Subject: Six-rotor survey drone for our hire fleet

We hire out mapping equipment to surveyors and quarries, and we need a six-rotor survey drone. Hire crews are rough on kit: they land hard on damp grass, fly in dust and drizzle, and knock arms in the van. We would take about 200 a year.

It should measure 1,500 mm between opposite rotors and weigh 15 kg ready to fly with our camera and batteries. It must also lift a 5 kg payload. We would like 50 minutes of flight with the camera; half an hour is the least we can work with. For the van, everything that stays on the body must fit a case 650 × 650 × 600 mm inside. A crew must be able to change a damaged arm on site with simple hand tools, and an arm put in the wrong place must be obvious before take-off. Every arm should stand a proof load of twice its rotor's greatest thrust.

It has to take what we own. The batteries are six-cell 22 Ah packs, 205 × 92 × 66 mm and 2.5 kg each, used as a 44.4 V pair. The camera weighs 360 g, has a body of 66 × 56 × 30 mm and a 1/4-20 socket. It must look from straight down to the horizon and stay level while the aircraft leans 25°. Other payloads hang from 12 mm rails at 155 mm centres, or bolt to four M4 holes on 50 × 100 mm.

The ground crew must be able to cut all rotor power by radio, whatever the flight computer is doing.

We aim to pay about €12,000 each, without camera and packs. We understand that you have machining, sheet metal, welding and assembly in house, and suppliers for castings, plastics, printing, composites, rubber and electronics.

# The design

**What six rotors must lift**

The packs and camera alone weigh 5.4 kg, so under 10 kg is left for everything else. I estimate 15.6 kg ready to fly, and size for 20.6 kg with the payload. Each rotor then lifts 15.6 × 9.81 / 6 = 25.5 N with the camera, or 33.7 N loaded.

Six rotors on a 1,500 mm circle stand 750 mm apart. A 27 inch propeller, 686 mm, leaves 64 mm between tips. A 30 inch one would overlap its neighbour, and a 24 inch one needs about an eighth more power for the same lift. I buy balanced carbon 27 inch propellers and flat direct-drive motors that give 67 N and 2.3 N·m at their 25 A limit. Torque follows thrust, so the payload asks 2.3 × 33.7 / 67 = 1.16 N·m against 1.2 N·m rated. That leaves about 3% in still air, on an estimated weight, so it isn't shown to be enough. Full thrust is 6 × 67 = 402 N, twice the loaded weight of 202 N.

Drag torque alone steers a machine this size slowly in yaw. I lean each rotor 3° about its arm, which adds 33.7 × sin 3° × 0.75 = 1.3 N·m and more than doubles the yaw moment. It also brings the tips of every second pair of neighbours to about 59 mm apart.

In hover the shafts take 6 × 0.87 N·m × 236 rad/s = 1,230 W, or 32 A at 87% efficiency. Four fifths of 22 Ah then lasts 33 minutes. A third pack can't join a 44.4 V pair, and two more would add 5 kg.

**Arms that come off**

A folding arm fails on length. From its joint, 288 mm from the centre, an arm reaches 514 mm to the far side of its pod. The joint is 388 mm above ground, so folded down the arm hits the floor, and folded up it stands about 900 mm high in a 600 mm case. Folded round the body, its pod still reaches over 450 mm from the centre, where the case has 325 mm. So the arms pull out, which also makes a damaged one quick to replace.

Each arm has a 62 mm spigot that slides 30 mm into an aluminium socket, and a knurled collar on an M68 × 1.5 thread draws it home. Full thrust bends the joint with 67 × 0.462 = 31 N·m. At 30 N·m on a pin spanner and friction of 0.2, the collar pulls about 2.1 kN. On a shoulder of 32 mm radius that keeps the faces shut up to 2.1 × 32 / 2 = 34 N·m. This is under a tenth in hand on an assumed friction, so the collar's pull must be measured before release. A set screw locks the collar. A key pin sets the angle, and alternate sockets have it underneath, so an arm of the wrong hand could only go in upside down, and there its keyed plug stops it. Power and signal pass through this plug. Its body half floats on rubber bushes, so it carries no arm load.

The arm is a bought carbon tube, 44 × 41 mm, bonded and riveted to a turned root and a moulded pod. The same tube in aluminium would add about 76 g an arm, nearly half a kilogram in all. Strength is no issue: at the proof load of 134 N the bending stress at the root's mouth is 134 × 342 × 22 / 45,300 = 22 MPa. Even five times that at a rivet hole, 110 MPa, is far below the 300 MPa or more that such tube stands. Stiffness matters more.

**A cheap skin over a stiff frame**

A laid-up carbon body would be lightest, but two large shells by hand, 200 times a year, sit badly with the price. I draw the shells and lid from 1.7 mm polycarbonate and let a frame carry the arms, because polycarbonate has about a thirtieth of aluminium's stiffness. The drawn shapes need large blends, and the router opens the hatch and squares the stubs.

The frame is two 2 mm aluminium plates with 50 mm between them. The sockets are screwed between them, 40 mm inboard of the joint. At proof load, 134 × 502 / 52 = 1.3 kN runs in each plate, or 650 N on each M3 screw. Laminate ribs tie this frame to a 3 mm laminate floor on the belly. These plates are laser cut, so they need no tooling.

Pods number 1,200 a year, which pays for moulds. They are glass-filled nylon in two halves, with an aluminium motor plate trapped between them. The speed controller hangs under the motor and comes out through a hatch in the pod's underside.

**Landing on rough ground**

Retracting legs would clear the view but add drives for a hire crew to break. I use two fixed T legs, 25 mm tubes splayed 13°, with 16 mm skids. The skids are the springs. Rubber caps hold the tees 9.6 mm off the ground, and when a tee touches, the skid's stress is at most 3 × 71,700 × 8 × 9.6 / 193² = 440 MPa. Aluminium 7075-T6 tube yields at 455 MPa or more, so it only just springs back; 6061 would stay bent. Its fatigue life has to be worked out, and the skids lengthened if it falls short. Each leg then carries about 760 N, which at 69 mm offset is 53 N·m at the belly. The leg runs on into a cup in the frame's lower plate, 40 mm higher, so the plates take this as about 1.3 kN in their own planes. If one end of a skid lands first, 380 N at 208 mm fore or aft raises that to about 2.1 kN.

**Keeping the camera still**

The rails hang under the belly and carry an aluminium plate with the four M4 holes. For mapping, a three-axis gimbal hangs from this plate on four silicone balls in compression. At 2 N/mm each and 1.2 kg hanging, it swings at 13 Hz, well under the 37 Hz of the hovering rotors.

The roll motor stands in front and the arm passes one side of the camera, so the lens is free from 30° past straight down to 30° above the horizon. Roll is ±30° and pan 330°. The camera slides 5 mm either way to balance. Even 10 mm out it asks only 0.36 × 9.81 × 0.01 = 0.035 N·m of a 0.15 N·m motor. Stop pins keep the leads from winding up.

**Power, leads and the cut-off**

All six motors at their limit draw 150 A, so the packs have 180 A connectors and a 200 A solid-state switch between them. A button on the body and the radio's cut-off output each have their own lead to this switch, past the autopilot. The radio draws its 5 V straight from the power board, on a supply of its own: fed through the autopilot, it would lose the cut-off whenever that 5 V failed. A power board feeds each arm through a 30 A fuse. Arm leads run inside the tubes, and the supplies of gimbal and camera through the hollow pan and pitch shafts.

**Building and servicing**

Floor, ribs and electronics go into the lower shell. The frame, with its sockets, drops on top, and the upper shell is bonded over it. Tray, legs, gimbal and arms follow. The lid opens on two toggle latches over a 340 mm hatch, wide enough for both packs. To change an arm, the crew slackens the set screw, runs the collar off in about five turns and pulls.

**Check against the request**

- 1,500 mm between rotors: met.
- 15 kg ready to fly: missed, at an estimated 15.6 kg. The polycarbonate skin and its frame cost this. Will you accept this and what the changes below add, or pay for a carbon body, its saving yet to be worked out? Its lid would have to stay polycarbonate, because the satellite receiver under it can't receive through carbon.
- 5 kg payload: missed. Even steady hover with the load near the centre takes an estimated 97% of the motors' rated torque. A load more than about 50 mm off centre takes some motors over it. Wind or a climb does so too, and a burnt-out motor can bring the aircraft down. It needs motors with more continuous torque, whose size and weight have to be worked out.
- Flight time: the 50 minutes are missed. I work out 33 minutes of hover, but the heavier motors and plates eat into this: above 15.6 × (33 / 30)^(2/3) = 16.6 kg it falls under half an hour. So the half hour stays open until the new weight is known and a flight has been timed. A lighter carbon body would help, at a price. At 16.6 kg, 50 minutes takes 22 × 50 / 30 = 37 Ah, from packs no larger or heavier than yours. Whether these can be had must still be checked: would you buy them, or does half an hour do?
- Case: met. The body is 576 mm across its sockets and 504 mm high.
- Arm change and wrong arm: met, with a hex key and a pin spanner.
- Proof load: to be tested. The tube's stress is low, but 62 N·m exceeds what keeps the collar's faces shut. Collar, socket and frame plates must first be worked out with the faces open, and the glued joints must be proved.
- Packs, camera, rails and M4 pattern: met in size. The packs must carry the 180 A plugs, and the camera needs a USB-C socket that takes 12 V. Do yours? If not, the inlets or the camera's supply must change.
- Camera angles: met in travel, with 30° each way for the 25° lean, but a clear view is still open. The fixed legs enter the picture when it looks sideways at the horizon, and the propellers can show along its top edge, or well into it when the aircraft leans toward the view. Can you work with that? If not, the legs must retract and the gimbal hang lower. At a 25° lean toward the view even that can't clear the propellers, so such pictures must be taken with less lean.
- Radio cut-off: met. It works if the flight computer hangs, and also if the 5 V supply through it fails, because the radio has its own from the power board.
- Drizzle, dust, hard landings and knocks in the van: to be tested. The lid has a gasket, but the pods are vented and drain through their covers, so their electronics need a coating, which isn't specified yet. A knock can crack a carbon arm unseen, so crews need a way to check the arms, which has to be worked out. The skids absorb only about 7 J before the tees touch, a drop of some 5 cm. What legs, cups and plates take beyond that has to be worked out, and the skids need more travel if it is too little.
- Price: not costed, which must be done before release. Drawn shells, laser-cut plates and bought tubes serve it.

One more weak spot: I estimate that the arms swing on the frame at 22 to 41 Hz, which includes hover speed. The propellers must stay balanced, and this needs a test. A chipped propeller could then break an arm in flight. The frame plates must be stiffened, in width before thickness to save weight, until no arm swings near hover speed with the new motors, loaded or not; their size has to be worked out.

Neither the stronger motors nor the stiffer plates are in the model that follows. I hold its release until both are in it and the open points above are settled.

design.py (build123d, millimetres) builds the pieces and their assembly, and ends with product, the parts list, where each made piece names the folder of its shop programs. Its other words: bodies: what moves as one, the first standing still; joins: how the copies of a body hold; joints: a tree, each at 0 in the pose drawn; stops: copies that meet at the end of a range; followers: pushed along until they touch; cables: drawn only; order: each copy with the way it comes from, and how far; show: about six seconds of the product at work; carries: the load of its use; yearly: how many are made in a year; spec: the ratings, loads, sizes and flows of such a product; drives: what moves each axis; tools: tool points with their payload; balances: it walks, flies, swims or balances. Part 1 of 4:

FILE: design.py
"""Six-rotor survey drone, 1,500 mm wheelbase: a shell on an aluminium frame, plug-in carbon arms, T legs and a three-axis camera rack."""
import math
from functools import cache

from build123d import *


# ---- Layout
WHEELBASE = 1500
ARM_COUNT = 6
ARM_STEP = 360 / ARM_COUNT
WAIST_Z = 388  # the body's seam and the arm roots' axes, over the floor
CANT = 3  # each rotor leans about its arm, to help its own drag torque in yaw
BLADE_ANGLES = [99, 97, 82, 87, 91, 86]
PAN_ANGLE = 7
VOLTS, MOTOR_AMPS, PEAK_THRUST = 44.4, 25, 67  # twelve cells; amperes and newtons a rotor at most
M3_CLEAR, M4_CLEAR, M5_CLEAR, M25_CLEAR, M25_FREE = 3.4, 4.5, 5.3, 2.7, 2.9
GLUE, BEDDING = 0.2, 0.15

# ---- Body; z from the waist
SKIN = 1.7
CORE_R, CROWN, CROWN_R = 229, 116, 405
BELLY = 67  # depth of the flat belly, and the radius of its edge
STUB_D, STUB_END, STUB_FLARE, STUB_LENGTH, BLEND = 73, 278, 10, 90, 75
LID_R, LID_EDGE, LID_GAP, LID_DRAFT = 185, 3, 0.6, 6
REBATE_Z, HATCH_R = 62, 170
GASKET_R, GASKET_T, GASKET_W, GASKET_SQUEEZE = 185, 4, 9, 1.3
STRIP_H, STRIP_T, STRIP_GAP, STRIP_R = 10, 1.8, 0.2, 262
SEAM_GAP = 0.05
LATCH_SLOPE = 25.5
SADDLE_FROM, SADDLE_TO, SADDLE_W, BACKING_DEEP = -22, 2, 12, 14

PLATE, THICK_PLATE = 2, 3
FLOOR_R = 160
FLOOR_WINDOW, SIDE_WINDOW, SIDE_WINDOW_X = (60, 70, 15), (52, 70, 15), 76  # lightening; the board's spacers stand on the webs between them
FLOOR_Z = SKIN - BELLY
FLOOR_TOP = FLOOR_Z + THICK_PLATE
RING_Z, RING_IN, RING_OUT = 25, 155, 184
LOBE_END, LOBE_TIP_W, LOBE_ROOT_W = 253.5, 28, 96
RING_TOP = RING_Z + PLATE
RING_POST_R = 170
RIB_FOOT, RIB_HEAD, RIB_TAB, RIB_BESIDE = (126, 158), (158, 226), 16, 20  # one rib under each arm, or one on each side of a leg
TRAY_POSTS, TRAY_POST_H = (102, 55), 60
TRAY_Z = FLOOR_TOP + TRAY_POST_H
TRAY_T, TRAY_W, TRAY_STOP_H, TRAY_SIDE_H, TRAY_CORNER, GRIP_T = 1.5, 226, 20, 12, 8, 2
TRAY_TOP = TRAY_Z + TRAY_T
PACK_Z = TRAY_TOP + GRIP_T
STOP_PAD = (180, 14)  # foam between the packs and the tray's ends
BATTERY, BATTERY_GAP, BATTERY_PLAY = (92, 205, 66), 2, 0.5
STRAP_Y, STRAP_W, STRAP_T = 28, 20, 1.5
INLET_AT, INLET_SCREWS, INLET_FLOOR, INLET_H, INLET_TAIL, INLET_LEADS = (21, -132), 15, 5, 21, 23, -17  # on the deck
PACK_PLUG, PACK_PIN, PACK_PIN_D, MAIN_LEAD_D = (34, 16, 44), 8.5, 8, 8.5  # 8 mm contacts and 6 AWG leads
SWITCH, SWITCH_Y, SWITCH_SCREWS, SWITCH_TERMINALS = (46, 58, 16), -91, 20, (INLET_AT[0] - PACK_PIN, 13)
LUG_PALM, LUG_T, LUG_BARREL, LUG_L, STUD_NUT_H = 11, 2, 8, 24, 4.7  # ring lugs M5
SHELF_POSTS, SHELF_POST_H, GNSS_Y, GNSS_D, GNSS_H = (32, 162), 20, 134, 50, 16
SHELF_Z = RING_TOP + SHELF_POST_H
BOARD, BOARD_T, BOARD_HOLES, BOARD_LIFT, BOARD_CORNER = (150, 116), 1.6, (42, 26), 10, 12
BOARD_Z = FLOOR_TOP + BOARD_LIFT
FEED_PLUGS, FEED_PITCH = [(66, 0, 90), (44, 48, 180), (-44, 48, 180), (-66, 0, 270), (-48, -48, 0), (48, -48, 0)], 5  # XT30, x, y and turn
BATTERY_PADS = [(s * (INLET_AT[0] + PACK_PIN), -50) for s in (-1, 1)]  # M5 studs, minus and plus
AVIONICS_PLUG, GIMBAL_PLUG, RADIO_PLUG = (-12, 52), (21, 52), (-26, 52)
PILOT_POST_H, PILOT, PAD = 15, (84, 44, 15), (70, 36, 3)
PORT_PITCH, PORT_Y, PORT_DEEP = 12, 14, 3  # the autopilot's two rows of six sockets
PILOT_PLATE_Z = BOARD_Z + BOARD_T + PILOT_POST_H
RADIO, RADIO_Y = (50, 26, 12), 104
GROMMET_Y, BUTTON_SLOPE, PORT_HOLE = 74, 45, 12.2  # the button lies on the rear shoulder
WHIP_AT, WHIP_HOLE, WHIP_L = (104, 82), 6.4, 80
LINK, LINK_X, LINK_GRIP = (14, 18, 7), 30, 8  # the payload's connector under the belly
WASHER_T, LEG_WASHER_T = 0.8, 1  # ISO 7093 M3 on the belly and M4 on the floor

# ---- Arm coupling; x outward from the face where socket and spigot meet
JOINT_X = 288
COLLAR_D, COLLAR_FROM, COLLAR_TO, COLLAR_EDGE = 75, -9.5, 7, 2.5
SPANNER_D, SPANNER_TURNS = 4, (-25, 25)  # for a pin spanner at 30 N m; they lie underneath, clear of the thread, and drain the collar
LOCK_X, LOCK_L = 2, 4  # a set screw under the collar bites on the keyed spigot's flange
THREAD_D, THREAD_PITCH, THREAD_L, RELIEF_D = 68, 1.5, 7, 65  # M68 x 1.5
DRAG_X, DRAG_CORD, DRAG_BORE = -8.5, 2, 68.6  # a greased O-ring in the thread's relief, on which the collar's mouth drags
PILOT_D, PILOT_L, PILOT_PLAY = 62, 30, 0.05  # H7/f7
SOCKET_L, SOCKET_DEEP, SOCKET_WEB, SOCKET_OD, LAND_L, BOSS_D, BOSS_BORE = 46, 32, 2, 65, 9, 56, 36
SOCKET_SCREWS = (-40, 7)
KEY_X, KEY_D, KEY_L, KEY_R = -16, 3, 6, 29
FLANGE_D, FLANGE_T, NECK_D, NECK_TO = 65.8, 4, 59.6, 8
SPIGOT_BORES, SPIGOT_STEPS, NOTCH_DEEP = (59, 56, 54), (-11, 5), 1.8
SEAL_X, SEAL_W, SEAL_ID, SEAL_CORD, SEAL_GROOVE_D = -7, 2, 59, 1.5, 59.6
CARRIER_T = 3
PLUG, PLUG_SCREWS, PLUG_PIN, PLUG_FLANGE_T = (22, 11), 23, 5.5, 3  # XT90 with two signal contacts; its flange is assumed
SHROUD_L, SHROUD_T, PLUG_LEAD_IN = 12, 1.5, 1
FLOAT_HOLE, SHOULDER_D, SHOULDER_L = 7, 4, 6  # the body's half floats on rubber bushes, and the arm's shroud centres it before the pins touch
FLOAT_WASHER_T = 1  # ISO 7093 M4, wider than the flange's hole: it takes the push of plugging in

ARM_ROOT_D, ARM_D, ARM_BORE, ARM_RISE = 57, 44, 41, 3.5  # the root tapers at the angle by which the tube rises: the underside is one straight line
TAPER_FROM, TAPER_BLEND, ROOT_TO = 40, 300, 120
ROOT_WEB_X, TUBE_SEAT_L, TUBE_SEAT_D = 70, 45, 44.3
DRAIN_X, DRAIN_D = 36, 2.5
RIVET_D, RIVET_MANDREL, RIVET_HOLE, ROOT_RIVETS, POD_RIVETS = 3.2, 2, 3.3, (12, 32), (10, 25)  # in one line under the arm, from each joint's mouth; they set the pod's angle
POD_NECK_X = 406
POD_WALL, LAP, POD_STUB_D, POD_STUB_L, TONGUE = 2, 1.5, 40.6, 35, (62, 35.4)
POD_X = WHEELBASE / 2 - JOINT_X
POD_D, POD_Z, POD_TOP, POD_BOTTOM, POD_BARREL, POD_EDGE, POD_MOUTH = 104, 19, 45, -9, 75, 10, 90
POD_HATCH, COVER_D, COVER_T, COVER_SCREW_R, LENS_D, LENS_H = 68, 76, 2, 31, 26, 4
MOTOR_PLATE_T, MOTOR_PLATE_WINDOW, MOTOR_PLATE_WINDOW_R = 3, 20, 35
MOTOR_Z = POD_Z + MOTOR_PLATE_T / 2
MOTOR_D, MOTOR_H, STATOR_D, MOTOR_PCD, PROP_PCD, PROP_BOSS = 87, 29, 81, 32, 20, 10
ESC, ESC_SCREWS, ESC_FOOT = (26, 46, 14), 19.5, 5.5
LIGHT, LIGHT_SCREWS, LIGHT_LIFT, LIGHT_PADS = (20, 42), 17, 5, (6, 11)

# ---- Propeller, 27 inch, carbon, as sold: 24 N at 2,200 rpm, 33 N at 2,600, 67 N at 3,700
HUB_D, HUB_T, TRAILING_EDGE = 31, 9, 0.9
CLAMP_D, CLAMP_T, CLAMP_EDGE, CLAMP_BORE, PROP_TAP_L = 28, 2, 0.6, 4, 5.8
BLADE_ROWS = [(6, 26, 13, 6.5, 0, 0), (24, 27, 13, 6, 3, 0), (46, 35, 14, 5.4, 12, 2), (72, 53, 15, 4.6, 17, 4), (105, 62, 16, 4.2, 17, 5),
              (150, 61, 16, 3.8, 15, 5), (200, 54, 15, 3.3, 13, 5), (250, 45, 14, 2.8, 11.5, 5), (295, 35, 12, 2.3, 10, 5), (328, 27, 10, 1.9, 9, 5),
              (343, 17, 6, 1.5, 9, 5)]  # radius, width, leading edge, thickness, blade angle, rise

SKID_X, SKID_D, SKID_L, SKID_HOLE, LEG_D, TUBE_WALL, SPLAY = 224, 16, 448, 3.2, 25, 1, 13
CAP_D, CAP_L, CAP_END, CAP_TAPER, CAP_MOUTH_D = 30, 31, 6, 9, 19
CAP_DROP, CAP_BORE = 5.5, 16.1  # the rubber lies under the skid, which bends 10 mm before the tee meets the ground
SKID_Z = CAP_D / 2 + CAP_DROP
LEG_REACH = (WAIST_Z - BELLY - SKID_Z) / math.cos(math.radians(SPLAY))  # skid's axis to the belly, along the leg
SLEEVE_D, EAR_R, EAR_W, EAR_H, PINCH_R, SLIT, SLIT_DEEP = 30, 25, 12, 12, 19.5, 1.5, 18
TEE_TOP, TEE_SEAT, TEE_BOTTOM, TEE_SIDE = 33, 13, 10.5, SLEEVE_D / 2 + 0.5
SUNK_HEAD, SUNK_BY, SKID_SCREW_L = 6.72, 0.2, 30  # ISO 10642 M3, from the tee's outer side through the skid's flanks, which a landing strains least
LEG_PIN_D, LEG_PIN_IN, LEG_PIN_HOLE = 4, 7, 4.1  # a spring pin across each end of the leg keeps the skid in line
BRACKET_L, BRACKET_FLANGE, BRACKET_PIN, LEG_PORT = 36, 9, 13, 28
BRACKET_BOLTS = [(-6, 29), (-6, -29), (-24, 9), (-24, -9)]  # on the belly, from the leg's axis
CUP_D, CUP_FLANGE, CUP_H, CUP_SCREWS, CUP_BORE, CUP_SEAT = 33, 8, 11, 21.5, 25.3, 6  # the leg runs on through the belly into a cup in the deck
CUP_REACH = LEG_REACH + (BELLY - RING_TOP) / math.cos(math.radians(SPLAY))
LEG_L = math.floor(CUP_REACH + CUP_SEAT - TEE_SEAT)
CUP_X = SKID_X - CUP_REACH * math.sin(math.radians(SPLAY))
LEG_TOP_X = SKID_X - LEG_REACH * math.sin(math.radians(SPLAY))

# ---- Payload rails and dampers, all under the belly
RAIL_X, RAIL_D, RAIL_L, HANGER_Y, CARRIER_Y = 77.5, 12, 230, 100, 50
RAIL_DROP, RAIL_CLAMP, RAIL_SCREWS, RAIL_PINCH, RAIL_EARS, RAIL_SLIT = 18, (24, 34, 10), 8, 29.5, 12, 2
DAMPER_AT, DAMPER_D, DAMPER_H, DAMPER_NECK, DAMPER_LIP = 42, 17, 15, 8.5, (12, 2)  # as they stand under the gimbal's weight
RAIL_Z = WAIST_Z - BELLY - RAIL_DROP
DAMPER_Z = RAIL_Z - RAIL_DROP
PAYLOAD_HOLES = (25, 50)  # four M4 in the damper plate take a payload in place of the gimbal
PAN_MOTOR, TILT_MOTOR, SHAFT_BORE = (60, 25, 30), (42, 21, 22), 10  # diameter, height, screw circle

# ---- Camera rack; origin where pan and roll axes cross
GIMBAL_Z = 210
SHEET = 3
YOKE_TOP = DAMPER_Z + DAMPER_H - PAN_MOTOR[1] - GIMBAL_Z
YOKE_X, YOKE_Y, HANGER_W, HANGER_END, YOKE_SKIRT = 58, 58, 14, -10, 17
LUG_W, LUG_TIP, LUG_END = 38, 28, -33
WING_ROOT, WING_DROOP, WING_L, WING_W = (58, 19), 26, 107, 24
WING_WINDOW, WING_WEB = (19, 69), 5.5
GUARD_IN, GUARD_END, GUARD_BAR = 31, -56, 8
WING_SCREWS = [(51, 10), (51, -3)]
TIE_AT, TIE_W, TIE_TAB, TIE_SCREWS = 91, 30, 22, (8, 15)
ROLL_X, PITCH_Y = 52, 10  # the roll motor stands behind the lug, and the camera looks out of the open rear
ROLL_FACE = TILT_MOTOR[1] - YOKE_Y
CAMERA, CAMERA_Z, LENS, TRIPOD_Z, TRIPOD_D = (66, 56, 30), -5, (50, 30), 10, 6.35  # 1/4-20 UNC socket
CAMERA_X, TRIM = -15, 5  # the camera balances the pitch motor, and slides either way in its slot
CAMERA_PORT, CAMERA_PLUG, USB = (18, 0), (14, 12, 8), (2.5, 8.3, 6)  # USB-C on the camera's back
SENSOR, SENSOR_AT = (4, 10, 20), (-17, 6)  # the inertial sensor on the camera's bracket
CLIP, CLIP_Y, CLIP_BORE, CLIP_LIFT = (10, 7, 1), -19, 2, 2.5  # holds the pitch motor's lead inside the roll arm
CRADLE_X = ROLL_X - TILT_MOTOR[1]
CONTROLLER, CONTROLLER_Z, CONTROLLER_SCREWS, CONTROLLER_PORT = (48, 12, 32), 28, 12, 36
PAN_RANGE, ROLL_RANGE, PITCH_RANGE, OVERRUN = (-30, 300), (-30, 30), (-30, 120), 5  # each axis meets a stop pin some degrees further on
STOP_D, STOP_R, STOP_L, ROLL_STOP_TURN = 6, 26, 23, -5
PAN_STOP_R, PAN_POST_TURN, PAN_PIN_TURN, PAN_POST_L, PAN_PIN_L = 35, 45, 90, 20, 8

# ---- Toggle latch 40 x 15 and its catch plate, as sold
LATCH_L, LATCH_W, LATCH_T, LATCH_WIRE, LATCH_PIN = 40, 15, 0.8, 1.8, 2
LATCH_XB, LATCH_XH, LATCH_ZP, LATCH_ZB, LATCH_RP, LATCH_E, LATCH_BL, LATCH_HOLES = 15, 13.2, 5, 3.6, 3.8, 4, 21, (-6.5, -17)
LATCH_OPEN, LATCH_FREE = 130, 100  # the lever's swing, and where the bail has let go
CATCH_L, CATCH_HOOK, CATCH_HX, CATCH_PITCH = 10.31, 7.5, 6, 8.5

LOW = (Align.CENTER, Align.CENTER, Align.MIN)
HIGH = (Align.CENTER, Align.CENTER, Align.MAX)
CUT = Mode.SUBTRACT
FLIP = Rot(180, 0, 0)


def sin(a):
    return math.sin(math.radians(a))


def cos(a):
    return math.cos(math.radians(a))


def tan(a):
    return math.tan(math.radians(a))


def asin(v):
    return math.degrees(math.asin(v))


def corners(x, y):
    return [(x, y), (-x, y), (-x, -y), (x, -y)]


def pair(x, y):
    return [(x, y), (-x, y)]


def round_about(r, count, start=0):
    return [(r * cos(start + 360 * k / count), r * sin(start + 360 * k / count)) for k in range(count)]


def holes(d, places):
    """Discs to cut from a sketch."""
    return [Pos(*p) * Circle(d / 2, mode=Mode.PRIVATE) for p in places]


def turned(profile, axis=Axis.X):
    """A solid of revolution from (along, radius) corners."""
    with BuildPart() as part:
        with BuildSketch(Plane.XY if axis == Axis.X else Plane.ZX):
            Polygon(*profile, align=None)
        revolve(axis=axis)
    return part.part


def tapped(d, pitch, depth, drilled):
    """A blind tapped hole down from z = 0, with the drill's run-on and point."""
    core = (d - pitch) / 2
    return turned([(0, 0), (0, d / 2), (-depth, d / 2), (-depth, core), (-drilled, core), (-drilled - core / tan(70), 0)], Axis.Z)


LEG_BOLTS = [(s * (LEG_TOP_X + x), s * y) for s in (1, -1) for x, y in BRACKET_BOLTS]
HANGER_BOLTS = [(x + d, y) for x, y in corners(RAIL_X, HANGER_Y) for d in (-RAIL_SCREWS, RAIL_SCREWS)]
CARRIER_BOLTS = [(x + d, y) for x, y in corners(RAIL_X, CARRIER_Y) for d in (-RAIL_SCREWS, RAIL_SCREWS)]
SPACER_BOLTS = corners(*BOARD_HOLES) + corners(*TRAY_POSTS)
SWITCH_BOLTS = [(0, SWITCH_Y + s * SWITCH_SCREWS) for s in (1, -1)]
BELLY_HOLES = {M3_CLEAR: HANGER_BOLTS + SPACER_BOLTS + SWITCH_BOLTS, M4_CLEAR: LEG_BOLTS, WHIP_HOLE: pair(*WHIP_AT)}
BELLY_PORTS = {PORT_HOLE: [(0, GROMMET_Y)], LEG_PORT: pair(LEG_TOP_X - SKIN * tan(SPLAY), 0)}
SHOULDER_R = (CROWN_R ** 2 - (CROWN_R - CROWN) ** 2 - CORE_R ** 2) / (2 * (CROWN_R - CORE_R))  # the arc between crown and waist
BUTTON_SEAT = Pos(0, CORE_R - SHOULDER_R, 0) * Rot(BUTTON_SLOPE - 90, 0, 0) * Pos(0, 0, SHOULDER_R)
RIBS = [Rot(0, 0, ARM_STEP * k) * Pos(0, y) for k in range(ARM_COUNT) for y in ((0,) if k % 3 else (RIB_BESIDE, -RIB_BESIDE))]
CATCH_SEAT = Pos(0, 0, CROWN - CROWN_R) * Rot(0, -LATCH_SLOPE, 0) * Pos(-CATCH_HX, 0, CROWN_R + BEDDING)  # bedded in silicone, which seals its screw holes
LATCH_SEAT = CATCH_SEAT * Pos(-LATCH_XH, 0, 0)
SIDES = [Rot(0, 0, 0), Rot(0, 0, 180)]
CATCH_SCREWS = [side * CATCH_SEAT * Pos(CATCH_HX, s * CATCH_PITCH / 2, 0) for side in SIDES for s in (1, -1)]
LATCH_SCREWS = [side * LATCH_SEAT * Pos(x, 0, 0) for side in SIDES for x in LATCH_HOLES]
BRACKET_TOP = Rot(0, SPLAY, 0)  # the belly's plane, seen from the leg
WING = Pos(*WING_ROOT) * Rot(0, 0, -WING_DROOP)  # x runs down the wing's top edge


# ======================================================================== Body

@cache
def hull(inset=0, past=0):
    """The body's outer form: a round core, six flared stubs and the blends between them. inset gives the inside."""
    drop, shoulder = CROWN_R - CROWN, SHOULDER_R
    along = (CROWN_R - inset) / (CROWN_R - shoulder)
    seat, wall = REBATE_Z - inset, LID_R + LID_GAP + inset
    tip = STUB_D / 2 - inset / cos(STUB_FLARE)
    with BuildPart() as body:
        with BuildSketch(Plane.XZ.rotated((0, 0, ARM_STEP / 2))) as section:
            with BuildLine():
                crown = RadiusArc((0, CROWN - inset), ((CORE_R - shoulder) * along, drop * along - drop), CROWN_R - inset)
                side = RadiusArc(crown @ 1, (CORE_R - inset, 0), shoulder - inset)
                bilge = RadiusArc(side @ 1, (CORE_R - BELLY, inset - BELLY), BELLY - inset)
                Polyline(bilge @ 1, (0, inset - BELLY), crown @ 0)
            make_face()
            Polygon((0, seat), (wall, seat), (wall + CROWN * tan(LID_DRAFT), seat + CROWN), (0, seat + CROWN), align=None, mode=CUT)  # the lid's rebate
            fillet(section.vertices().sort_by(Axis.Y)[-1], SKIN + 2 - inset)
            fillet(section.vertices().sort_by_distance((wall, seat, 0))[0], 1.5 + inset)
        revolve(axis=Axis.Z)
        with PolarLocations(STUB_END - STUB_LENGTH, ARM_COUNT):
            Cone(tip + STUB_LENGTH * tan(STUB_FLARE), tip - past * tan(STUB_FLARE), STUB_LENGTH + past, rotation=(0, 90, 0), align=LOW)
        fillet(body.edges().filter_by(GeomType.BSPLINE), BLEND + inset)
    return body.part


STUB_RUN_ON = 14  # the forming tool's stubs are this much longer, for trimming


def hull_inside():
    return hull(SKIN, STUB_RUN_ON)


@cache
def hull_skin():
    return hull() - hull_inside()


def make_upper_shell():
    with BuildPart() as shell:
        add(hull_skin())
        split(bisect_by=Plane.XY.offset(SEAM_GAP), keep=Keep.TOP)
        Cylinder(HATCH_R, CROWN, align=LOW, mode=CUT)
        with Locations(*LATCH_SCREWS):
            Cylinder(M25_CLEAR / 2, BACKING_DEEP, align=HIGH, mode=CUT)
        with Locations(BUTTON_SEAT):
            Cylinder(PORT_HOLE / 2, 4 * SKIN, mode=CUT)
    return shell.part


def make_lower_shell():
    with BuildPart() as shell:
        add(hull_skin())
        split(bisect_by=Plane.XY, keep=Keep.BOTTOM)
        with BuildSketch(Plane.XY.offset(-BELLY)):
            for d, places in (BELLY_HOLES | BELLY_PORTS).items():
                add(holes(d, places))
        extrude(amount=2 * SKIN, both=True, mode=CUT)
    return shell.part


def lid_dome(inset=0, below=0):
    """The lid's outer form, with its skirt; below lengthens the skirt."""
    foot, rim = REBATE_Z + GASKET_T - GASKET_SQUEEZE, LID_R - inset
    with BuildPart() as dome:
        with Locations((0, 0, foot - below)):
            Cone(rim + below * tan(LID_DRAFT), rim - CROWN * tan(LID_DRAFT), CROWN + below, align=LOW)
        with Locations((0, 0, CROWN - CROWN_R)):
            Sphere(CROWN_R - inset, rotation=(0, 90, 0), mode=Mode.INTERSECT)
        fillet(dome.edges().filter_by(lambda e: (e @ 0).Z > foot + 1 and (e @ 1).Z > foot + 1), LID_EDGE - inset)
    return dome.part


def make_lid():
    with BuildPart() as lid:
        add(lid_dome())
        add(lid_dome(SKIN, 1), mode=CUT)
        with Locations(*CATCH_SCREWS):
            Cylinder(M25_CLEAR / 2, 4 * SKIN, mode=CUT)
    return lid.part


def make_lid_gasket():
    with BuildPart() as gasket:
        with BuildSketch():
            Circle(GASKET_R)
            Circle(GASKET_R - GASKET_W, mode=CUT)
        extrude(amount=GASKET_T)
    return gasket.part


def waist(inset):
    """The body's outline at the seam."""
    tip = STUB_D / 2 - inset / cos(STUB_FLARE)
    root, back = tip + STUB_LENGTH * tan(STUB_FLARE), STUB_END - STUB_LENGTH
    with BuildSketch(mode=Mode.PRIVATE) as outline:
        Circle(CORE_R - inset)
        with PolarLocations(0, 2, -ARM_STEP / 2, 2 * ARM_STEP):
            Polygon((back, -root), (STUB_END, -tip), (STUB_END, tip), (back, root), align=None)
        fillet([v for v in outline.vertices() if v.X > 0 and abs(math.hypot(v.X, v.Y) - CORE_R + inset) < 0.01], BLEND + inset)
    return outline.sketch


def make_seam_strip():
    outer, inner = waist(SKIN + STRIP_GAP), waist(SKIN + STRIP_GAP + STRIP_T)
    reach = STRIP_R / cos(ARM_STEP / 2)
    with BuildPart() as strip:  # lies across the seam between two stubs
        with BuildSketch():
            add(outer)
            add(inner, mode=CUT)
            Circle(STRIP_R, mode=Mode.INTERSECT)
            Polygon((0, 0), (STRIP_R, -reach / 2), (STRIP_R, reach / 2), align=None, mode=Mode.INTERSECT)
        extrude(amount=STRIP_H / 2, both=True, taper=3)
    return strip.part


def latch_block():
    with BuildPart() as block:
        with BuildSketch():
            with Locations(((SADDLE_FROM + SADDLE_TO) / 2, 0)):
                RectangleRounded(SADDLE_TO - SADDLE_FROM, SADDLE_W, 2)
        extrude(amount=-BACKING_DEEP)
    return block.part


def make_latch_saddle():
    with BuildPart() as saddle:  # a flat seat for the latch on the round shoulder
        add(latch_block())
        add(Pos(0, 0, GLUE / 2) * LATCH_SEAT.inverse() * hull(), mode=CUT)
        with Locations(*[(x, 0) for x in LATCH_HOLES]):
            Hole(M25_CLEAR / 2)
    return saddle.part


def make_latch_backing():
    with BuildPart() as backing:  # takes the latch's screws under the shell
        add(latch_block())
        add(LATCH_SEAT.inverse() * hull_inside(), mode=Mode.INTERSECT)
        split(bisect_by=Plane.YZ.offset(LATCH_HOLES[0] + 4), keep=Keep.BOTTOM)
        with Locations(*[(x, 0) for x in LATCH_HOLES]):
            Cylinder(0.85, BACKING_DEEP, align=HIGH, mode=CUT)
    return backing.part


# ======================================================================== Frame

def make_floor():
    with BuildPart() as floor:
        with BuildSketch():
            Circle(FLOOR_R)
            for d, places in BELLY_HOLES.items():
                add(holes(d, places), mode=CUT)
            add(holes(2 * PORT_HOLE, BELLY_PORTS[PORT_HOLE]), mode=CUT)
            with Locations(*pair(LEG_TOP_X + LEG_PORT / 2 - THICK_PLATE * tan(SPLAY), 0)):
                SlotCenterToCenter(LEG_PORT, LEG_PORT, mode=CUT)
            with Locations(*[rib * Pos(sum(RIB_FOOT) / 2, 0) for rib in RIBS]):
                Rectangle(RIB_TAB + GLUE, PLATE + GLUE, mode=CUT)
            RectangleRounded(*FLOOR_WINDOW, mode=CUT)
            with Locations(*pair(SIDE_WINDOW_X, 0)):
                RectangleRounded(*SIDE_WINDOW, mode=CUT)
        extrude(amount=THICK_PLATE)
    return floor.part


def ring_plan():
    """What the deck under the sockets and the ring over them share."""
    with BuildSketch(mode=Mode.PRIVATE) as plan:
        Circle(RING_OUT)
        with PolarLocations(0, ARM_COUNT):
            Polygon((RING_IN, -LOBE_ROOT_W / 2), (LOBE_END, -LOBE_TIP_W / 2), (LOBE_END, LOBE_TIP_W / 2), (RING_IN, LOBE_ROOT_W / 2), align=None)
        fillet([v for v in plan.vertices() if math.hypot(v.X, v.Y) < RING_OUT + 1], 40)
        fillet([v for v in plan.vertices() if math.hypot(v.X, v.Y) > LOBE_END], 3)
        Circle(RING_IN, mode=CUT)
        with PolarLocations(0, ARM_COUNT):
            with Locations(*[(JOINT_X + SOCKET_SCREWS[0], s * SOCKET_SCREWS[1]) for s in (1, -1)]):
                Circle(M3_CLEAR / 2, mode=CUT)
        add(holes(M3_CLEAR, round_about(RING_POST_R, ARM_COUNT, ARM_STEP / 2)), mode=CUT)
    return plan.sketch


def ring_windows(arms):
    return [Rot(0, 0, ARM_STEP * k) * window for k in arms for window in holes(20, [(RING_OUT, 19), (RING_OUT, -19)])]


def make_ring_frame():
    plan = ring_plan()
    with BuildPart() as ring:
        with BuildSketch():
            add(plan)
            add(ring_windows(range(ARM_COUNT)) + holes(M3_CLEAR, pair(*SHELF_POSTS)), mode=CUT)
        extrude(amount=PLATE)
    return ring.part


CUP_BOLTS = [(x + s * CUP_SCREWS, y) for x, y in pair(CUP_X, 0) for s in (1, -1)]
INLET_BOLTS = [(x, y + s * INLET_SCREWS) for x, y in pair(*INLET_AT) for s in (1, -1)]


def make_deck():
    """The lower ring, with a lug for each leg's cup and a shelf for the battery inlets."""
    plan, rim, shelf = ring_plan(), RING_IN + 5, INLET_AT[1] + INLET_SCREWS + 5
    with BuildPart() as deck:
        with BuildSketch() as outline:
            add(plan)
            with PolarLocations(0, 2):
                Polygon((rim, -34), (rim, 34), (CUP_X - CUP_SCREWS - 6, 10), (CUP_X - CUP_SCREWS - 6, -10), align=None)
            Polygon((-46, shelf), (-66, 12 - rim), (0, -rim), (66, 12 - rim), (46, shelf), align=None)
            fillet([v for v in outline.vertices() if math.hypot(v.X, v.Y) < RING_IN - 1], 6)
            with Locations(*[rib * Pos(sum(RIB_HEAD) / 2, 0) for rib in RIBS]):
                Rectangle(RIB_TAB + GLUE, PLATE + GLUE, mode=CUT)
            with Locations(*pair(*INLET_AT)):
                RectangleRounded(PACK_PLUG[0] + 1, PACK_PLUG[1] + 1, 1, mode=CUT)
            add(ring_windows((1, 2, 4, 5)) + holes(CUP_D + 0.2, pair(CUP_X, 0)) + holes(M3_CLEAR, CUP_BOLTS + INLET_BOLTS), mode=CUT)
        extrude(amount=PLATE)
    return deck.part


def make_rib():
    """Hangs the floor from the deck under each arm; y is the height over the floor."""
    high = -RING_TOP - FLOOR_TOP
    with BuildPart() as rib:
        with BuildSketch():
            Polygon((RIB_FOOT[0], 0), (RIB_FOOT[1], 0), (RIB_HEAD[1], high - 8), (RIB_HEAD[1], high), (RIB_HEAD[0], high), (RIB_FOOT[0], 8), align=None)
            for x, y, plate in ((sum(RIB_FOOT) / 2, 0, THICK_PLATE), (sum(RIB_HEAD) / 2, high, PLATE)):
                with Locations((x, y)):
                    Rectangle(RIB_TAB, 2 * plate - GLUE)
            with Locations((RIB_HEAD[0] + 8, high / 2 + 1)):
                SlotCenterToCenter(22, 11, rotation=25, mode=CUT)
        extrude(amount=PLATE / 2, both=True)
    return rib.part


PACKS_W = 2 * BATTERY[0] + BATTERY_GAP
TRAY_L = BATTERY[1] + 2 * (BATTERY_PLAY + GRIP_T + TRAY_T)


def make_battery_tray():
    """A pan: its sides stiffen it between the posts, and its ends stop the packs."""
    with BuildPart() as tray:
        Box(TRAY_W, TRAY_L, TRAY_STOP_H, align=LOW)
        fillet(tray.edges().group_by(Axis.Z)[0], 2 * TRAY_T)
        offset(amount=-TRAY_T, openings=tray.faces().sort_by(Axis.Z)[-1])
        with Locations(*corners(TRAY_W / 2, TRAY_L / 2)):
            Box(2 * TRAY_CORNER, 2 * TRAY_CORNER, TRAY_STOP_H, align=LOW, mode=CUT)
        with Locations((0, 0, TRAY_SIDE_H)):
            Box(TRAY_W, TRAY_L - TRAY_CORNER, TRAY_STOP_H, align=LOW, mode=CUT)
        with BuildSketch():
            with GridLocations(BATTERY[0] + BATTERY_GAP, 2 * BATTERY[1] / 9, 2, 4):
                RectangleRounded(64, 32, 8)
            with Locations(*corners((PACKS_W + STRAP_T) / 2, STRAP_Y)):
                SlotCenterToCenter(STRAP_W + 1, STRAP_T, rotation=90)
            add(holes(M3_CLEAR, corners(*TRAY_POSTS)))
        extrude(amount=TRAY_T, mode=CUT)
    return tray.part


def make_battery_pad():
    with BuildPart() as pad:  # grips the pack
        with BuildSketch():
            RectangleRounded(BATTERY[0] - 6, BATTERY[1] - 8, 4)
        extrude(amount=GRIP_T)
    return pad.part


def make_stop_pad():
    with BuildPart() as pad:
        with BuildSketch():
            RectangleRounded(*STOP_PAD, 2)
        extrude(amount=GRIP_T)
    return pad.part


def make_antenna_shelf():
    with BuildPart() as shelf:
        with BuildSketch():
            with Locations((0, GNSS_Y)):
                Circle(GNSS_D / 2)
            with Locations(*pair(*SHELF_POSTS)):
                Circle(6)
            make_hull()
            add(holes(M3_CLEAR, pair(*SHELF_POSTS)), mode=CUT)
        extrude(amount=PLATE)
    return shelf.part


def make_autopilot_plate():
    with BuildPart() as plate:
        with BuildSketch():
            RectangleRounded(2 * BOARD_HOLES[0] + 12, 2 * BOARD_HOLES[1] + 12, 6)
            add(holes(M3_CLEAR, corners(*BOARD_HOLES)), mode=CUT)
        extrude(amount=PLATE)
    return plate.part


def make_autopilot_pad():
    with BuildPart() as pad:
        with BuildSketch():
            RectangleRounded(PAD[0], PAD[1], 4)
        extrude(amount=PAD[2])
    return pad.part


def make_power_board():
    with BuildPart() as board:
        with BuildSketch() as plan:
            Rectangle(*BOARD)
            chamfer(plan.vertices(), BOARD_CORNER)
            add(holes(3.2, corners(*BOARD_HOLES)) + holes(M5_CLEAR, BATTERY_PADS), mode=CUT)
        extrude(amount=BOARD_T)
    return board.part


# ======================================================================== Arm coupling

STUB_X = STUB_END - JOINT_X
LAND_R = STUB_D / 2 - (SKIN + GLUE) / cos(STUB_FLARE)
BOSS_TO = -SOCKET_DEEP - SOCKET_WEB
CARRIER_X = SPIGOT_STEPS[0] - CARRIER_T
KEY_NOTCH_W = KEY_D + 0.1
KEY_NOTCH_TO = SPIGOT_STEPS[0] + KEY_NOTCH_W / 2
ARM_AXIS = Pos(ROOT_TO, 0, 0) * Rot(0, -ARM_RISE, 0)  # x runs along the tube, from the root's mouth
ROOT_END = ROOT_TO + 2  # as turned, before the mouth is faced square to the tube
ROOT_RIVET_R = (ARM_ROOT_D / 2 - (ROOT_TO - TAPER_FROM) * tan(ARM_RISE)) * cos(ARM_RISE)
ROOT_RIVET_SEATS = [ARM_AXIS * Pos(-x, 0, -ROOT_RIVET_R) * FLIP for x in ROOT_RIVETS]
POD_RIVET_SEATS = [ARM_AXIS * Pos((POD_NECK_X - ROOT_TO) / cos(ARM_RISE) - x, 0, -ARM_D / 2) * FLIP for x in POD_RIVETS]
DRAIN = Pos(DRAIN_X, 0, -ARM_ROOT_D / 2) * FLIP  # at the arm's lowest point
LOCK_SEAT = Pos(LOCK_X, 0, -COLLAR_D / 2) * FLIP
SPANNER_SEATS = [Rot(turn, 0, 0) * LOCK_SEAT for turn in SPANNER_TURNS]
SOCKET_TAPS = [Pos(SOCKET_SCREWS[0], s * SOCKET_SCREWS[1], 0) * turn * Pos(0, 0, RING_Z) for turn in (Rot(0, 0, 0), FLIP) for s in (1, -1)]
PLUG_TAPS = [Pos(-SOCKET_L, s * PLUG_SCREWS, 0) * Rot(0, -90, 0) for s in (1, -1)]


def make_arm_socket():
    land = LAND_R + LAND_L * tan(STUB_FLARE)
    with BuildPart() as socket:
        add(turned([(-SOCKET_L, BOSS_BORE / 2), (-SOCKET_L, BOSS_D / 2), (BOSS_TO, BOSS_D / 2), (BOSS_TO, SOCKET_OD / 2), (STUB_X - LAND_L, SOCKET_OD / 2),
                    (STUB_X - LAND_L, land), (STUB_X, LAND_R), (STUB_X, RELIEF_D / 2), (-THREAD_L, RELIEF_D / 2), (-THREAD_L, THREAD_D / 2),
                    (-1, THREAD_D / 2), (0, THREAD_D / 2 - 1), (0, PILOT_D / 2 + 0.5), (-1.4, PILOT_D / 2), (-SOCKET_DEEP, PILOT_D / 2), (-SOCKET_DEEP, BOSS_BORE / 2)]))
        with Locations(*[(BOSS_TO, 0, s * (RING_Z + 5)) for s in (1, -1)]):  # flats for the ring frames
            Box(SOCKET_L, BOSS_D, 10, align=(Align.MAX, Align.CENTER, Align.CENTER), mode=CUT)
        with Locations(*SOCKET_TAPS):
            Cylinder(1.5, 12, align=HIGH, mode=CUT)
        with Locations(*PLUG_TAPS):
            add(tapped(3, 0.5, 8, 10), mode=CUT)
        with Locations((KEY_X, 0, KEY_R)):
            Cylinder(KEY_D / 2, 2 * KEY_L, align=LOW, mode=CUT)
    return socket.part


def root_d(x):
    return ARM_ROOT_D - 2 * max(0, x - TAPER_FROM) * tan(ARM_RISE)


def from_key(hand):
    """The arm's frame, seen from its key. Every other key lies below, so that an arm of the wrong hand only fits upside down."""
    return Rot(CANT * hand - (90 - 90 * hand), 0, 0)


ROOT_BORE = [(SPIGOT_STEPS[0], SPIGOT_BORES[0]), (SPIGOT_STEPS[0], SPIGOT_BORES[1]), (SPIGOT_STEPS[1], SPIGOT_BORES[1]), (SPIGOT_STEPS[1], SPIGOT_BORES[2]),
             (TAPER_FROM, SPIGOT_BORES[2]), (ROOT_WEB_X, SPIGOT_BORES[2] - ARM_ROOT_D + root_d(ROOT_WEB_X))]  # x, diameter


def arm_spigot(hand):
    """Spigot and tapered root in one, with the key's notch on top. The tube's seat and rivet holes are cut from that notch, and so carry the rotor's cant."""
    pilot, arm = (PILOT_D - PILOT_PLAY) / 2, from_key(hand)
    with BuildPart() as spigot:
        with BuildSketch() as section:
            Polygon((-PILOT_L, SPIGOT_BORES[0] / 2), *[(x, d / 2) for x, d in ROOT_BORE], (ROOT_WEB_X, 0), (ROOT_END, 0), (ROOT_END, root_d(ROOT_END) / 2), (TAPER_FROM, ARM_ROOT_D / 2),
                    (NECK_TO, ARM_ROOT_D / 2), (NECK_TO, NECK_D / 2), (FLANGE_T, NECK_D / 2), (FLANGE_T, FLANGE_D / 2), (0, FLANGE_D / 2), (0, pilot),
                    (-PILOT_L + 1.4, pilot), (-PILOT_L, pilot - 0.5), align=None)
            fillet(section.vertices().sort_by_distance((TAPER_FROM, ARM_ROOT_D / 2, 0))[0], TAPER_BLEND)
            with Locations((SEAL_X, pilot)):
                Rectangle(SEAL_W, 2 * pilot - SEAL_GROOVE_D, mode=CUT)
        revolve(axis=Axis.X)
        with Locations(arm * ARM_AXIS):
            add(turned([(-TUBE_SEAT_L - 8, 0), (-TUBE_SEAT_L - 8, ARM_BORE / 2), (-TUBE_SEAT_L, ARM_BORE / 2), (-TUBE_SEAT_L, TUBE_SEAT_D / 2), (-0.4, TUBE_SEAT_D / 2),
                        (0, TUBE_SEAT_D / 2 + 0.4), (0, ARM_ROOT_D), (5, ARM_ROOT_D), (5, 0)]), mode=CUT)
        with Locations(*[arm * seat for seat in ROOT_RIVET_SEATS]):
            Cylinder(RIVET_HOLE / 2, 10, mode=CUT)
        with Locations(arm * DRAIN):
            Cylinder(DRAIN_D / 2, 10, mode=CUT)
        with BuildSketch(Plane.XY.offset(pilot - NOTCH_DEEP)):  # the notch takes the plug carrier's tab and the socket's key pin
            with Locations((KEY_NOTCH_TO - PILOT_L / 2, 0)):
                SlotOverall(PILOT_L, KEY_NOTCH_W)
        extrude(amount=10, mode=CUT)
    return spigot.part


def make_arm_spigot_ccw():
    return arm_spigot(1)


def make_arm_spigot_cw():
    return arm_spigot(-1)


def make_collar():
    outer, thread, lip, mouth = COLLAR_D / 2, THREAD_D / 2, NECK_D / 2 + 0.2, DRAG_BORE / 2
    with BuildPart() as collar:  # finely knurled
        add(turned([(COLLAR_FROM, mouth + 0.4), (COLLAR_FROM, outer - 0.5), (COLLAR_FROM + 0.5, outer), (COLLAR_TO - COLLAR_EDGE, outer), (COLLAR_TO, outer - COLLAR_EDGE),
                    (COLLAR_TO, lip), (FLANGE_T, lip), (FLANGE_T, thread + 0.2), (0, thread + 0.2), (0, thread),
                    (-THREAD_L + 0.1, thread), (-THREAD_L, mouth), (COLLAR_FROM + 0.4, mouth)]))
        with Locations(*SPANNER_SEATS):
            Cylinder(SPANNER_D / 2, 10, mode=CUT)
        with Locations(LOCK_SEAT):
            Cylinder(1.5, 10, mode=CUT)
    return collar.part


def make_plug_carrier():
    """Shuts the spigot against water from the pod; the plug's flange is bedded over its window in silicone."""
    with BuildPart() as carrier:
        with BuildSketch():
            Circle(SPIGOT_BORES[0] / 2 - 0.15)
            RectangleRounded(PLUG[0] + 2, PLUG[1] + 2, 1.5, mode=CUT)
            with Locations((0, PILOT_D / 2 - 0.3)):  # the tab that clocks it in the spigot's notch
                Rectangle(KEY_D - 0.1, KEY_D, align=(Align.CENTER, Align.MAX))
            add(holes(3, pair(PLUG_SCREWS, 0)), mode=CUT)
        extrude(amount=CARRIER_T)
    return carrier.part


# ======================================================================== Arm and pod

POD_STUB_X, POD_ENTRY = POD_NECK_X - POD_STUB_L, ROOT_TO + POD_Z / tan(ARM_RISE)  # where the tube's axis reaches the pod's equator


def arm_z(x):
    return (x - ROOT_TO) * tan(ARM_RISE)


def make_arm_tube():
    with BuildPart() as tube:
        with Locations(ARM_AXIS):
            add(turned([(-TUBE_SEAT_L, ARM_BORE / 2), (-TUBE_SEAT_L, ARM_D / 2), (POD_NECK_X, ARM_D / 2), (POD_NECK_X, ARM_BORE / 2)]))
        split(bisect_by=Plane.YZ.offset(POD_NECK_X), keep=Keep.BOTTOM)  # mitred to the pod's shoulder
        with Locations(*ROOT_RIVET_SEATS, *POD_RIVET_SEATS):
            Cylinder(RIVET_HOLE / 2, 10, mode=CUT)
    return tube.part


@cache
def pod_body(inset=0):
    """The barrel, its neck and the stub that the tube rings, as one solid; inset gives the inside."""
    stub = [(POD_STUB_X, POD_STUB_D - 0.6), (POD_STUB_X + 3, POD_STUB_D), (POD_NECK_X, POD_STUB_D)]
    runs = [[(POD_STUB_X, POD_STUB_D), (POD_ENTRY, POD_STUB_D)]] if inset else [stub, [(POD_NECK_X, ARM_D), (POD_ENTRY, ARM_D)]]
    with BuildPart() as pod:
        for rows in runs:
            for x, d in rows:
                with BuildSketch(Plane((x, 0, arm_z(x)), x_dir=(0, 0, 1), z_dir=(1, 0, 0))):
                    Circle(d / 2 - inset)
            loft(ruled=True)
        with BuildSketch(Plane((POD_X, 0, 0), x_dir=(cos(60), sin(60), 0), z_dir=(sin(60), -cos(60), 0))) as section:
            with Locations((0, POD_BOTTOM + inset)):
                Rectangle(POD_D, POD_TOP - POD_BOTTOM - 2 * inset, align=Align.MIN)
            with Locations(Pos(POD_D / 2 - POD_BARREL, POD_Z) * Rot(0, 0, 180)):
                Circle(POD_BARREL - inset, mode=Mode.INTERSECT)
            low, high = section.vertices().sort_by(Axis.X)[-2:].sort_by(Axis.Y)
            fillet(low, POD_EDGE - inset)
            fillet(section.vertices().sort_by_distance(high)[0], POD_WALL + 0.4 - inset)
        revolve(axis=Axis((POD_X, 0, 0), (0, 0, 1)))
    return pod.part


def under_parting(lift=0, margin=30):
    """All that lies under the seam between the pod's halves."""
    x0, x1, deep = POD_STUB_X - margin, POD_X + POD_D / 2 + margin, POD_BOTTOM - margin
    with BuildPart(mode=Mode.PRIVATE) as block:
        with BuildSketch(Plane.XZ):
            Polygon((x0, deep), (x1, deep), (x1, POD_Z + lift), (POD_ENTRY, POD_Z + lift), (x0, arm_z(x0) + lift), align=None)
        extrude(amount=POD_D / 2 + margin, both=True)
    return block.part


def plate_ribs(z, reach):
    """Four ribs on the pod's wall that end on the motor plate at z."""
    with BuildPart(mode=Mode.PRIVATE) as ribs:
        with BuildSketch(Plane.XY.offset(z)):
            with Locations((POD_X, 0)):
                with PolarLocations(POD_MOUTH / 2 + 5.3, 4, 45):
                    Rectangle(10, 1.1)
        extrude(amount=abs(reach), dir=(0, 0, reach), taper=-0.6)
        add(pod_body(POD_WALL / 4), mode=Mode.INTERSECT)
    return ribs.part


@cache
def pod_skin():
    return pod_body() - pod_body(POD_WALL)


def make_pod_upper():
    recess = pod_body(POD_WALL / 2) & under_parting(LAP + 0.1)
    ribs = plate_ribs(MOTOR_Z, POD_TOP - MOTOR_Z)
    with BuildPart() as half:
        add(pod_skin())
        add(ribs)
        add(under_parting(), mode=CUT)
        add(recess, mode=CUT)
        with Locations((POD_X, 0, POD_TOP)):
            Cylinder(POD_MOUTH / 2, 4 * POD_WALL, mode=CUT)
    return half.part


COVER_SCREWS = round_about(COVER_SCREW_R, 3)


def make_pod_lower(riveted=True):
    kept = under_parting() + (pod_body(POD_WALL / 2 + 0.05) & under_parting(LAP))  # with the tongue that laps inside the upper half
    ribs = plate_ribs(MOTOR_Z - MOTOR_PLATE_T, POD_BOTTOM - POD_Z)
    with BuildPart() as half:
        add(pod_skin())
        add(kept, mode=Mode.INTERSECT)
        add(ribs)
        with BuildSketch(Plane.XY.offset(POD_BOTTOM)):  # service hatch, with three lugs
            with Locations((POD_X, 0)):
                Circle(POD_HATCH / 2)
                with PolarLocations(COVER_SCREW_R + 3, 3):
                    SlotOverall(14, 8, mode=CUT)
        extrude(amount=2 * POD_WALL, both=True, mode=CUT)
        with Locations(*[(POD_X + x, y, POD_BOTTOM + POD_WALL / 2) for x, y in COVER_SCREWS]):
            Cone(3.2, 3, 8, align=LOW)
            Cone(1.1, 1.25, 18, mode=CUT)
        if riveted:
            with Locations(*POD_RIVET_SEATS):
                Cylinder(RIVET_HOLE / 2, 10, mode=CUT)
    return half.part


MOTOR_SCREWS = round_about(MOTOR_PCD / 2, 4, 45)
PROP_SCREWS = round_about(PROP_PCD / 2, 4, 45)
ESC_TAPS = [(0, ESC_SCREWS), (0, -ESC_SCREWS)]
LIGHT_HOLES = [(0, LIGHT_SCREWS), (0, -LIGHT_SCREWS)]


def make_motor_plate():
    with BuildPart() as plate:  # the motor stands on it and the speed controller hangs under it
        with BuildSketch():
            Circle(POD_D / 2 - POD_WALL - GLUE)
            RectangleRounded(*TONGUE, 3, align=(Align.MAX, Align.CENTER))  # clocks it in the pod's neck
            Circle(9, mode=CUT)
            add(holes(MOTOR_PLATE_WINDOW, round_about(MOTOR_PLATE_WINDOW_R, 6)), mode=CUT)
            add(holes(M4_CLEAR, MOTOR_SCREWS) + holes(2.5, ESC_TAPS), mode=CUT)
        extrude(amount=MOTOR_PLATE_T)
    return plate.part


def make_pod_cover():
    """Lies under the pod, its inner face on z = 0, with a lens for the position light."""
    ball = (LENS_D ** 2 / 4 + LENS_H ** 2) / (2 * LENS_H)
    with BuildPart() as cover:
        with BuildSketch(Plane.XZ):
            with Locations((0, ball - LENS_H - COVER_T)):
                Circle(ball)
            Rectangle(COVER_D, 3 * ball, align=(Align.CENTER, Align.MIN), mode=CUT)
            Polygon((0, 0), (0, -COVER_T), (COVER_D / 2 - 0.7, -COVER_T), (COVER_D / 2 - 0.02, 0.7 - COVER_T), (COVER_D / 2, 0), align=None)
            with Locations((0, ball - LENS_H - COVER_T)):
                Circle(ball - COVER_T, mode=CUT)
            split(bisect_by=Plane.YZ)
        revolve(axis=Axis.Z)
        with BuildSketch():  # cooling air and drainage
            with PolarLocations(26, 6, 0):
                with Locations((-3, 0)):
                    SlotOverall(10, 3, rotation=90)
            add(holes(3.2, COVER_SCREWS))
        extrude(amount=-COVER_T, mode=CUT)
        with Locations(*LIGHT_HOLES):
            Cone(2.4, 2.25, LIGHT_LIFT, align=LOW)
            with Locations((0, 0, -0.6)):
                Cone(0.85, 0.92, LIGHT_LIFT + 0.6, align=LOW, mode=CUT)
        fillet(cover.edges().filter_by(GeomType.CIRCLE).filter_by(lambda e: abs(e.radius - 2.4) < 0.01), 0.5)
    return cover.part


def make_light_board():
    with BuildPart() as board:
        with BuildSketch():
            Rectangle(*LIGHT)
            add(holes(2.4, LIGHT_HOLES), mode=CUT)
        extrude(amount=BOARD_T)
    return board.part


# ======================================================================== Propeller

def chord_height(y, lead, angle, rise):
    return HUB_T / 2 + rise + (y - lead / 2) * tan(angle)


def blade_section(radius, width, lead, thick, angle, rise):
    """A cambered aerofoil with a round nose toward +y and a blunt tail."""
    points = []
    for turn in range(-180, 181, 30):
        y = lead - width * (1 - cos(turn)) / 2
        depth = (thick - TRAILING_EDGE / 2) * sin(turn) * (1 + 0.5 * cos(turn)) / 1.1 * (0.5 + 0.15 * sin(turn))
        points.append((radius, y, chord_height(y, lead, angle, rise) + depth + TRAILING_EDGE * turn / 360))
    return Face(Wire([Edge.make_spline(points, parameters=list(range(len(points)))), Edge.make_line(points[-1], points[0])]))

@cache
def make_propeller_ccw():
    with BuildPart() as blade:
        loft([blade_section(*row) for row in BLADE_ROWS])
    with BuildPart() as propeller:
        with PolarLocations(0, 2):
            add(blade.part)
        add(turned([(0, 0), (0, HUB_D / 2 - 0.5), (HUB_T / 2, HUB_D / 2), (HUB_T, HUB_D / 2 - 0.5), (HUB_T, 0)], Axis.Z))
        Cylinder(PROP_BOSS / 2, HUB_T, align=LOW, mode=CUT)
        with Locations(*PROP_SCREWS):
            Cylinder(M3_CLEAR / 2, HUB_T, align=LOW, mode=CUT)
    return propeller.part


def make_propeller_cw():
    with BuildPart() as propeller:
        add(make_propeller_ccw())
        mirror(about=Plane.XZ, mode=Mode.REPLACE)
    return propeller.part


def make_propeller_clamp():
    with BuildPart() as clamp:
        Cylinder(CLAMP_D / 2, CLAMP_T, align=LOW)
        chamfer(clamp.edges().sort_by(Axis.Z)[-1], CLAMP_EDGE)
        Hole(CLAMP_BORE / 2)
        with Locations(*PROP_SCREWS):
            Hole(M3_CLEAR / 2)
    return clamp.part


# ======================================================================== Landing gear; z runs up the leg, x outboard

def tube(d, length):
    with BuildPart() as part:
        Cylinder(d / 2, length)
        Cylinder(d / 2 - TUBE_WALL, length, mode=CUT)
    return part.part


LEG_PIN_Z = (TEE_SEAT + LEG_PIN_IN, LEG_REACH - BRACKET_PIN)  # from the skid's axis
LEG_PINS = [Pos(0, 0, z - TEE_SEAT - LEG_L / 2) for z in LEG_PIN_Z]


def make_leg():
    with BuildPart() as leg:
        add(tube(LEG_D, LEG_L))
        with Locations(*LEG_PINS):
            Cylinder(LEG_PIN_HOLE / 2, 2 * LEG_D, rotation=(90, 0, 0), mode=CUT)
    return leg.part


def make_rail():
    return tube(RAIL_D, RAIL_L)


def make_skid():
    with BuildPart() as skid:
        add(tube(SKID_D, SKID_L))
        Cylinder(SKID_HOLE / 2, 2 * SKID_D, rotation=(90, 0, 0), mode=CUT)
    return skid.part


def make_skid_cap():
    """The skid's end lies on z = 0, and the ground toward -y."""
    mouth = CAP_END - CAP_L
    with BuildPart() as cap:
        for z, d, drop in ((mouth, CAP_MOUTH_D, 0.3), (mouth + CAP_TAPER, CAP_D, CAP_DROP)):
            with BuildSketch(Plane.XY.offset(z)):
                with Locations((0, -drop)):
                    Circle(d / 2)
        loft()
        extrude(cap.faces().sort_by(Axis.Z)[-1], CAP_L - CAP_TAPER)
        fillet(cap.edges().group_by(Axis.Z)[-1], 6)
        add(turned([(0, 0), (0, CAP_BORE / 2), (mouth + 1, CAP_BORE / 2), (mouth, CAP_BORE / 2 + 0.3), (mouth, 0)], Axis.Z), mode=CUT)
    return cap.part


def pinch_sleeve():
    """Plan of a sleeve round the leg, with the ear that the pinch screw crosses."""
    with BuildSketch(mode=Mode.PRIVATE) as plan:
        Circle(SLEEVE_D / 2)
        Rectangle(EAR_R, EAR_W, align=(Align.MIN, Align.CENTER))
        fillet(plan.vertices().filter_by_position(Axis.X, LEG_D / 2, SLEEVE_D / 2 - 0.1), 5.5)
        fillet(plan.vertices().group_by(Axis.X)[-1], 1.5)
    return plan.sketch


def pinch_cut(mouth, pin, way):
    """Slit, screw hole and pin hole of a sleeve whose open end lies at z = mouth and looks along way."""
    with BuildPart(mode=Mode.PRIVATE) as cut:
        with Locations((PINCH_R, 0, mouth)):
            Box(PINCH_R, SLIT, 2 * SLIT_DEEP)
        with Locations(Pos(PINCH_R, 0, mouth - way * EAR_H / 2) * Rot(90, 0, 0)):
            Cylinder(M3_CLEAR / 2, SLEEVE_D, align=LOW)
            Cylinder(1.5, SLEEVE_D, align=HIGH)
        with Locations((0, 0, pin)):
            Cylinder(LEG_PIN_D / 2, SLEEVE_D + 2, rotation=(90, 0, 0))
    return cut.part


SKID_SCREW_SEAT = Pos(TEE_SIDE, 0, 0) * Rot(0, 90, 0)


def tee_end():
    """The tee seen along the skid."""
    side, under_ear = TEE_SIDE, TEE_TOP - EAR_H
    with BuildSketch(mode=Mode.PRIVATE) as end:
        Polygon((-side, TEE_TOP), (-side, 0), (-5, -TEE_BOTTOM), (side, -TEE_BOTTOM), (side, under_ear - 5), (EAR_R + 0.5, under_ear), (EAR_R + 0.5, TEE_TOP), align=None)
        fillet(end.vertices().filter_by_position(Axis.Y, -TEE_BOTTOM, under_ear - 4), 7)
    return end.sketch


def make_tee():
    plan, end = pinch_sleeve(), tee_end()
    with BuildPart() as tee:
        with BuildSketch(Plane.XY.offset(-TEE_BOTTOM)):
            add(plan)
        extrude(amount=TEE_TOP + TEE_BOTTOM)
        with BuildSketch(Plane.XZ):
            add(end)
        extrude(amount=SLEEVE_D, both=True, mode=Mode.INTERSECT)
        add(turned([(TEE_SEAT, 0), (TEE_SEAT, LEG_D / 2 + 0.025), (TEE_TOP - 0.5, LEG_D / 2 + 0.025), (TEE_TOP, LEG_D / 2 + 0.525), (TEE_TOP, 0)], Axis.Z), mode=CUT)
        Cylinder(SKID_D / 2 + 0.025, 2 * SLEEVE_D, rotation=(90, 0, 0), mode=CUT)
        with Locations(SKID_SCREW_SEAT):
            CounterSinkHole(M3_CLEAR / 2, SUNK_HEAD / 2 + SUNK_BY, TEE_SIDE, 90)
            Cylinder(1.5, 2 * TEE_SIDE, align=HIGH, mode=CUT)
        add(pinch_cut(TEE_TOP, LEG_PIN_Z[0], 1), mode=CUT)
    return tee.part


def bracket_flange():
    with BuildSketch(mode=Mode.PRIVATE) as plan:
        with Locations(*[(x * cos(SPLAY) - 1, y) for x, y in BRACKET_BOLTS], (EAR_R - 6.5, EAR_W / 2 - 1), (EAR_R - 6.5, 1 - EAR_W / 2)):
            Circle(7)
        with Locations((0, 0)):
            Circle(SLEEVE_D / 2)
        make_hull()
    return plan.sketch


def make_leg_bracket():
    """The leg's axis meets the belly at the origin."""
    plan, flange = pinch_sleeve(), bracket_flange()
    with BuildPart() as bracket:
        with BuildSketch(Plane.XY.offset(-BRACKET_L)):
            add(plan)
        extrude(amount=BRACKET_L - BRACKET_FLANGE)
        with BuildSketch(Plane.XY.offset(-BRACKET_FLANGE)):
            add(flange)
        extrude(amount=2 * BRACKET_FLANGE)
        split(bisect_by=Plane(BRACKET_TOP), keep=Keep.BOTTOM)
        add(turned([(-BRACKET_L, 0), (-BRACKET_L, LEG_D / 2 + 0.525), (0.5 - BRACKET_L, LEG_D / 2 + 0.025), (BRACKET_FLANGE, LEG_D / 2 + 0.025),
                    (BRACKET_FLANGE, 0)], Axis.Z), mode=CUT)
        with Locations(*[BRACKET_TOP * Pos(*p) for p in BRACKET_BOLTS]):
            Cylinder(2, 18, align=HIGH, mode=CUT)
        add(pinch_cut(-BRACKET_L, -BRACKET_PIN, -1), mode=CUT)
    return bracket.part


def make_leg_cup():
    """Holds the leg's top in the deck, whose underside lies on z = 0: bracket and cup take the leg's bending as two forces in their plates."""
    mouth = -CUP_FLANGE - CUP_BORE / 2 * tan(SPLAY)
    with BuildPart() as cup:
        with BuildSketch():
            Circle(CUP_D / 2 + 1.5)
            with Locations(*pair(CUP_SCREWS, 0)):
                Circle(4.5)
            make_hull()
            add(holes(2.3, pair(CUP_SCREWS, 0)), mode=CUT)
        extrude(amount=-CUP_FLANGE)
        Cylinder(CUP_D / 2, CUP_H, align=LOW)
        chamfer(cup.edges().group_by(Axis.Z)[-1], 0.8)
        with Locations(Rot(0, -SPLAY, 0)):
            add(turned([(CUP_SEAT, 0), (CUP_SEAT, CUP_BORE / 2), (-5, CUP_BORE / 2), (mouth - 1, CUP_BORE / 2 + 1), (mouth - 1, 0)], Axis.Z), mode=CUT)
    return cup.part


# ======================================================================== Payload mount

RAIL_TAPS = [Pos(s * RAIL_SCREWS, 0, 0) * Rot(90, 0, 0) for s in (1, -1)]
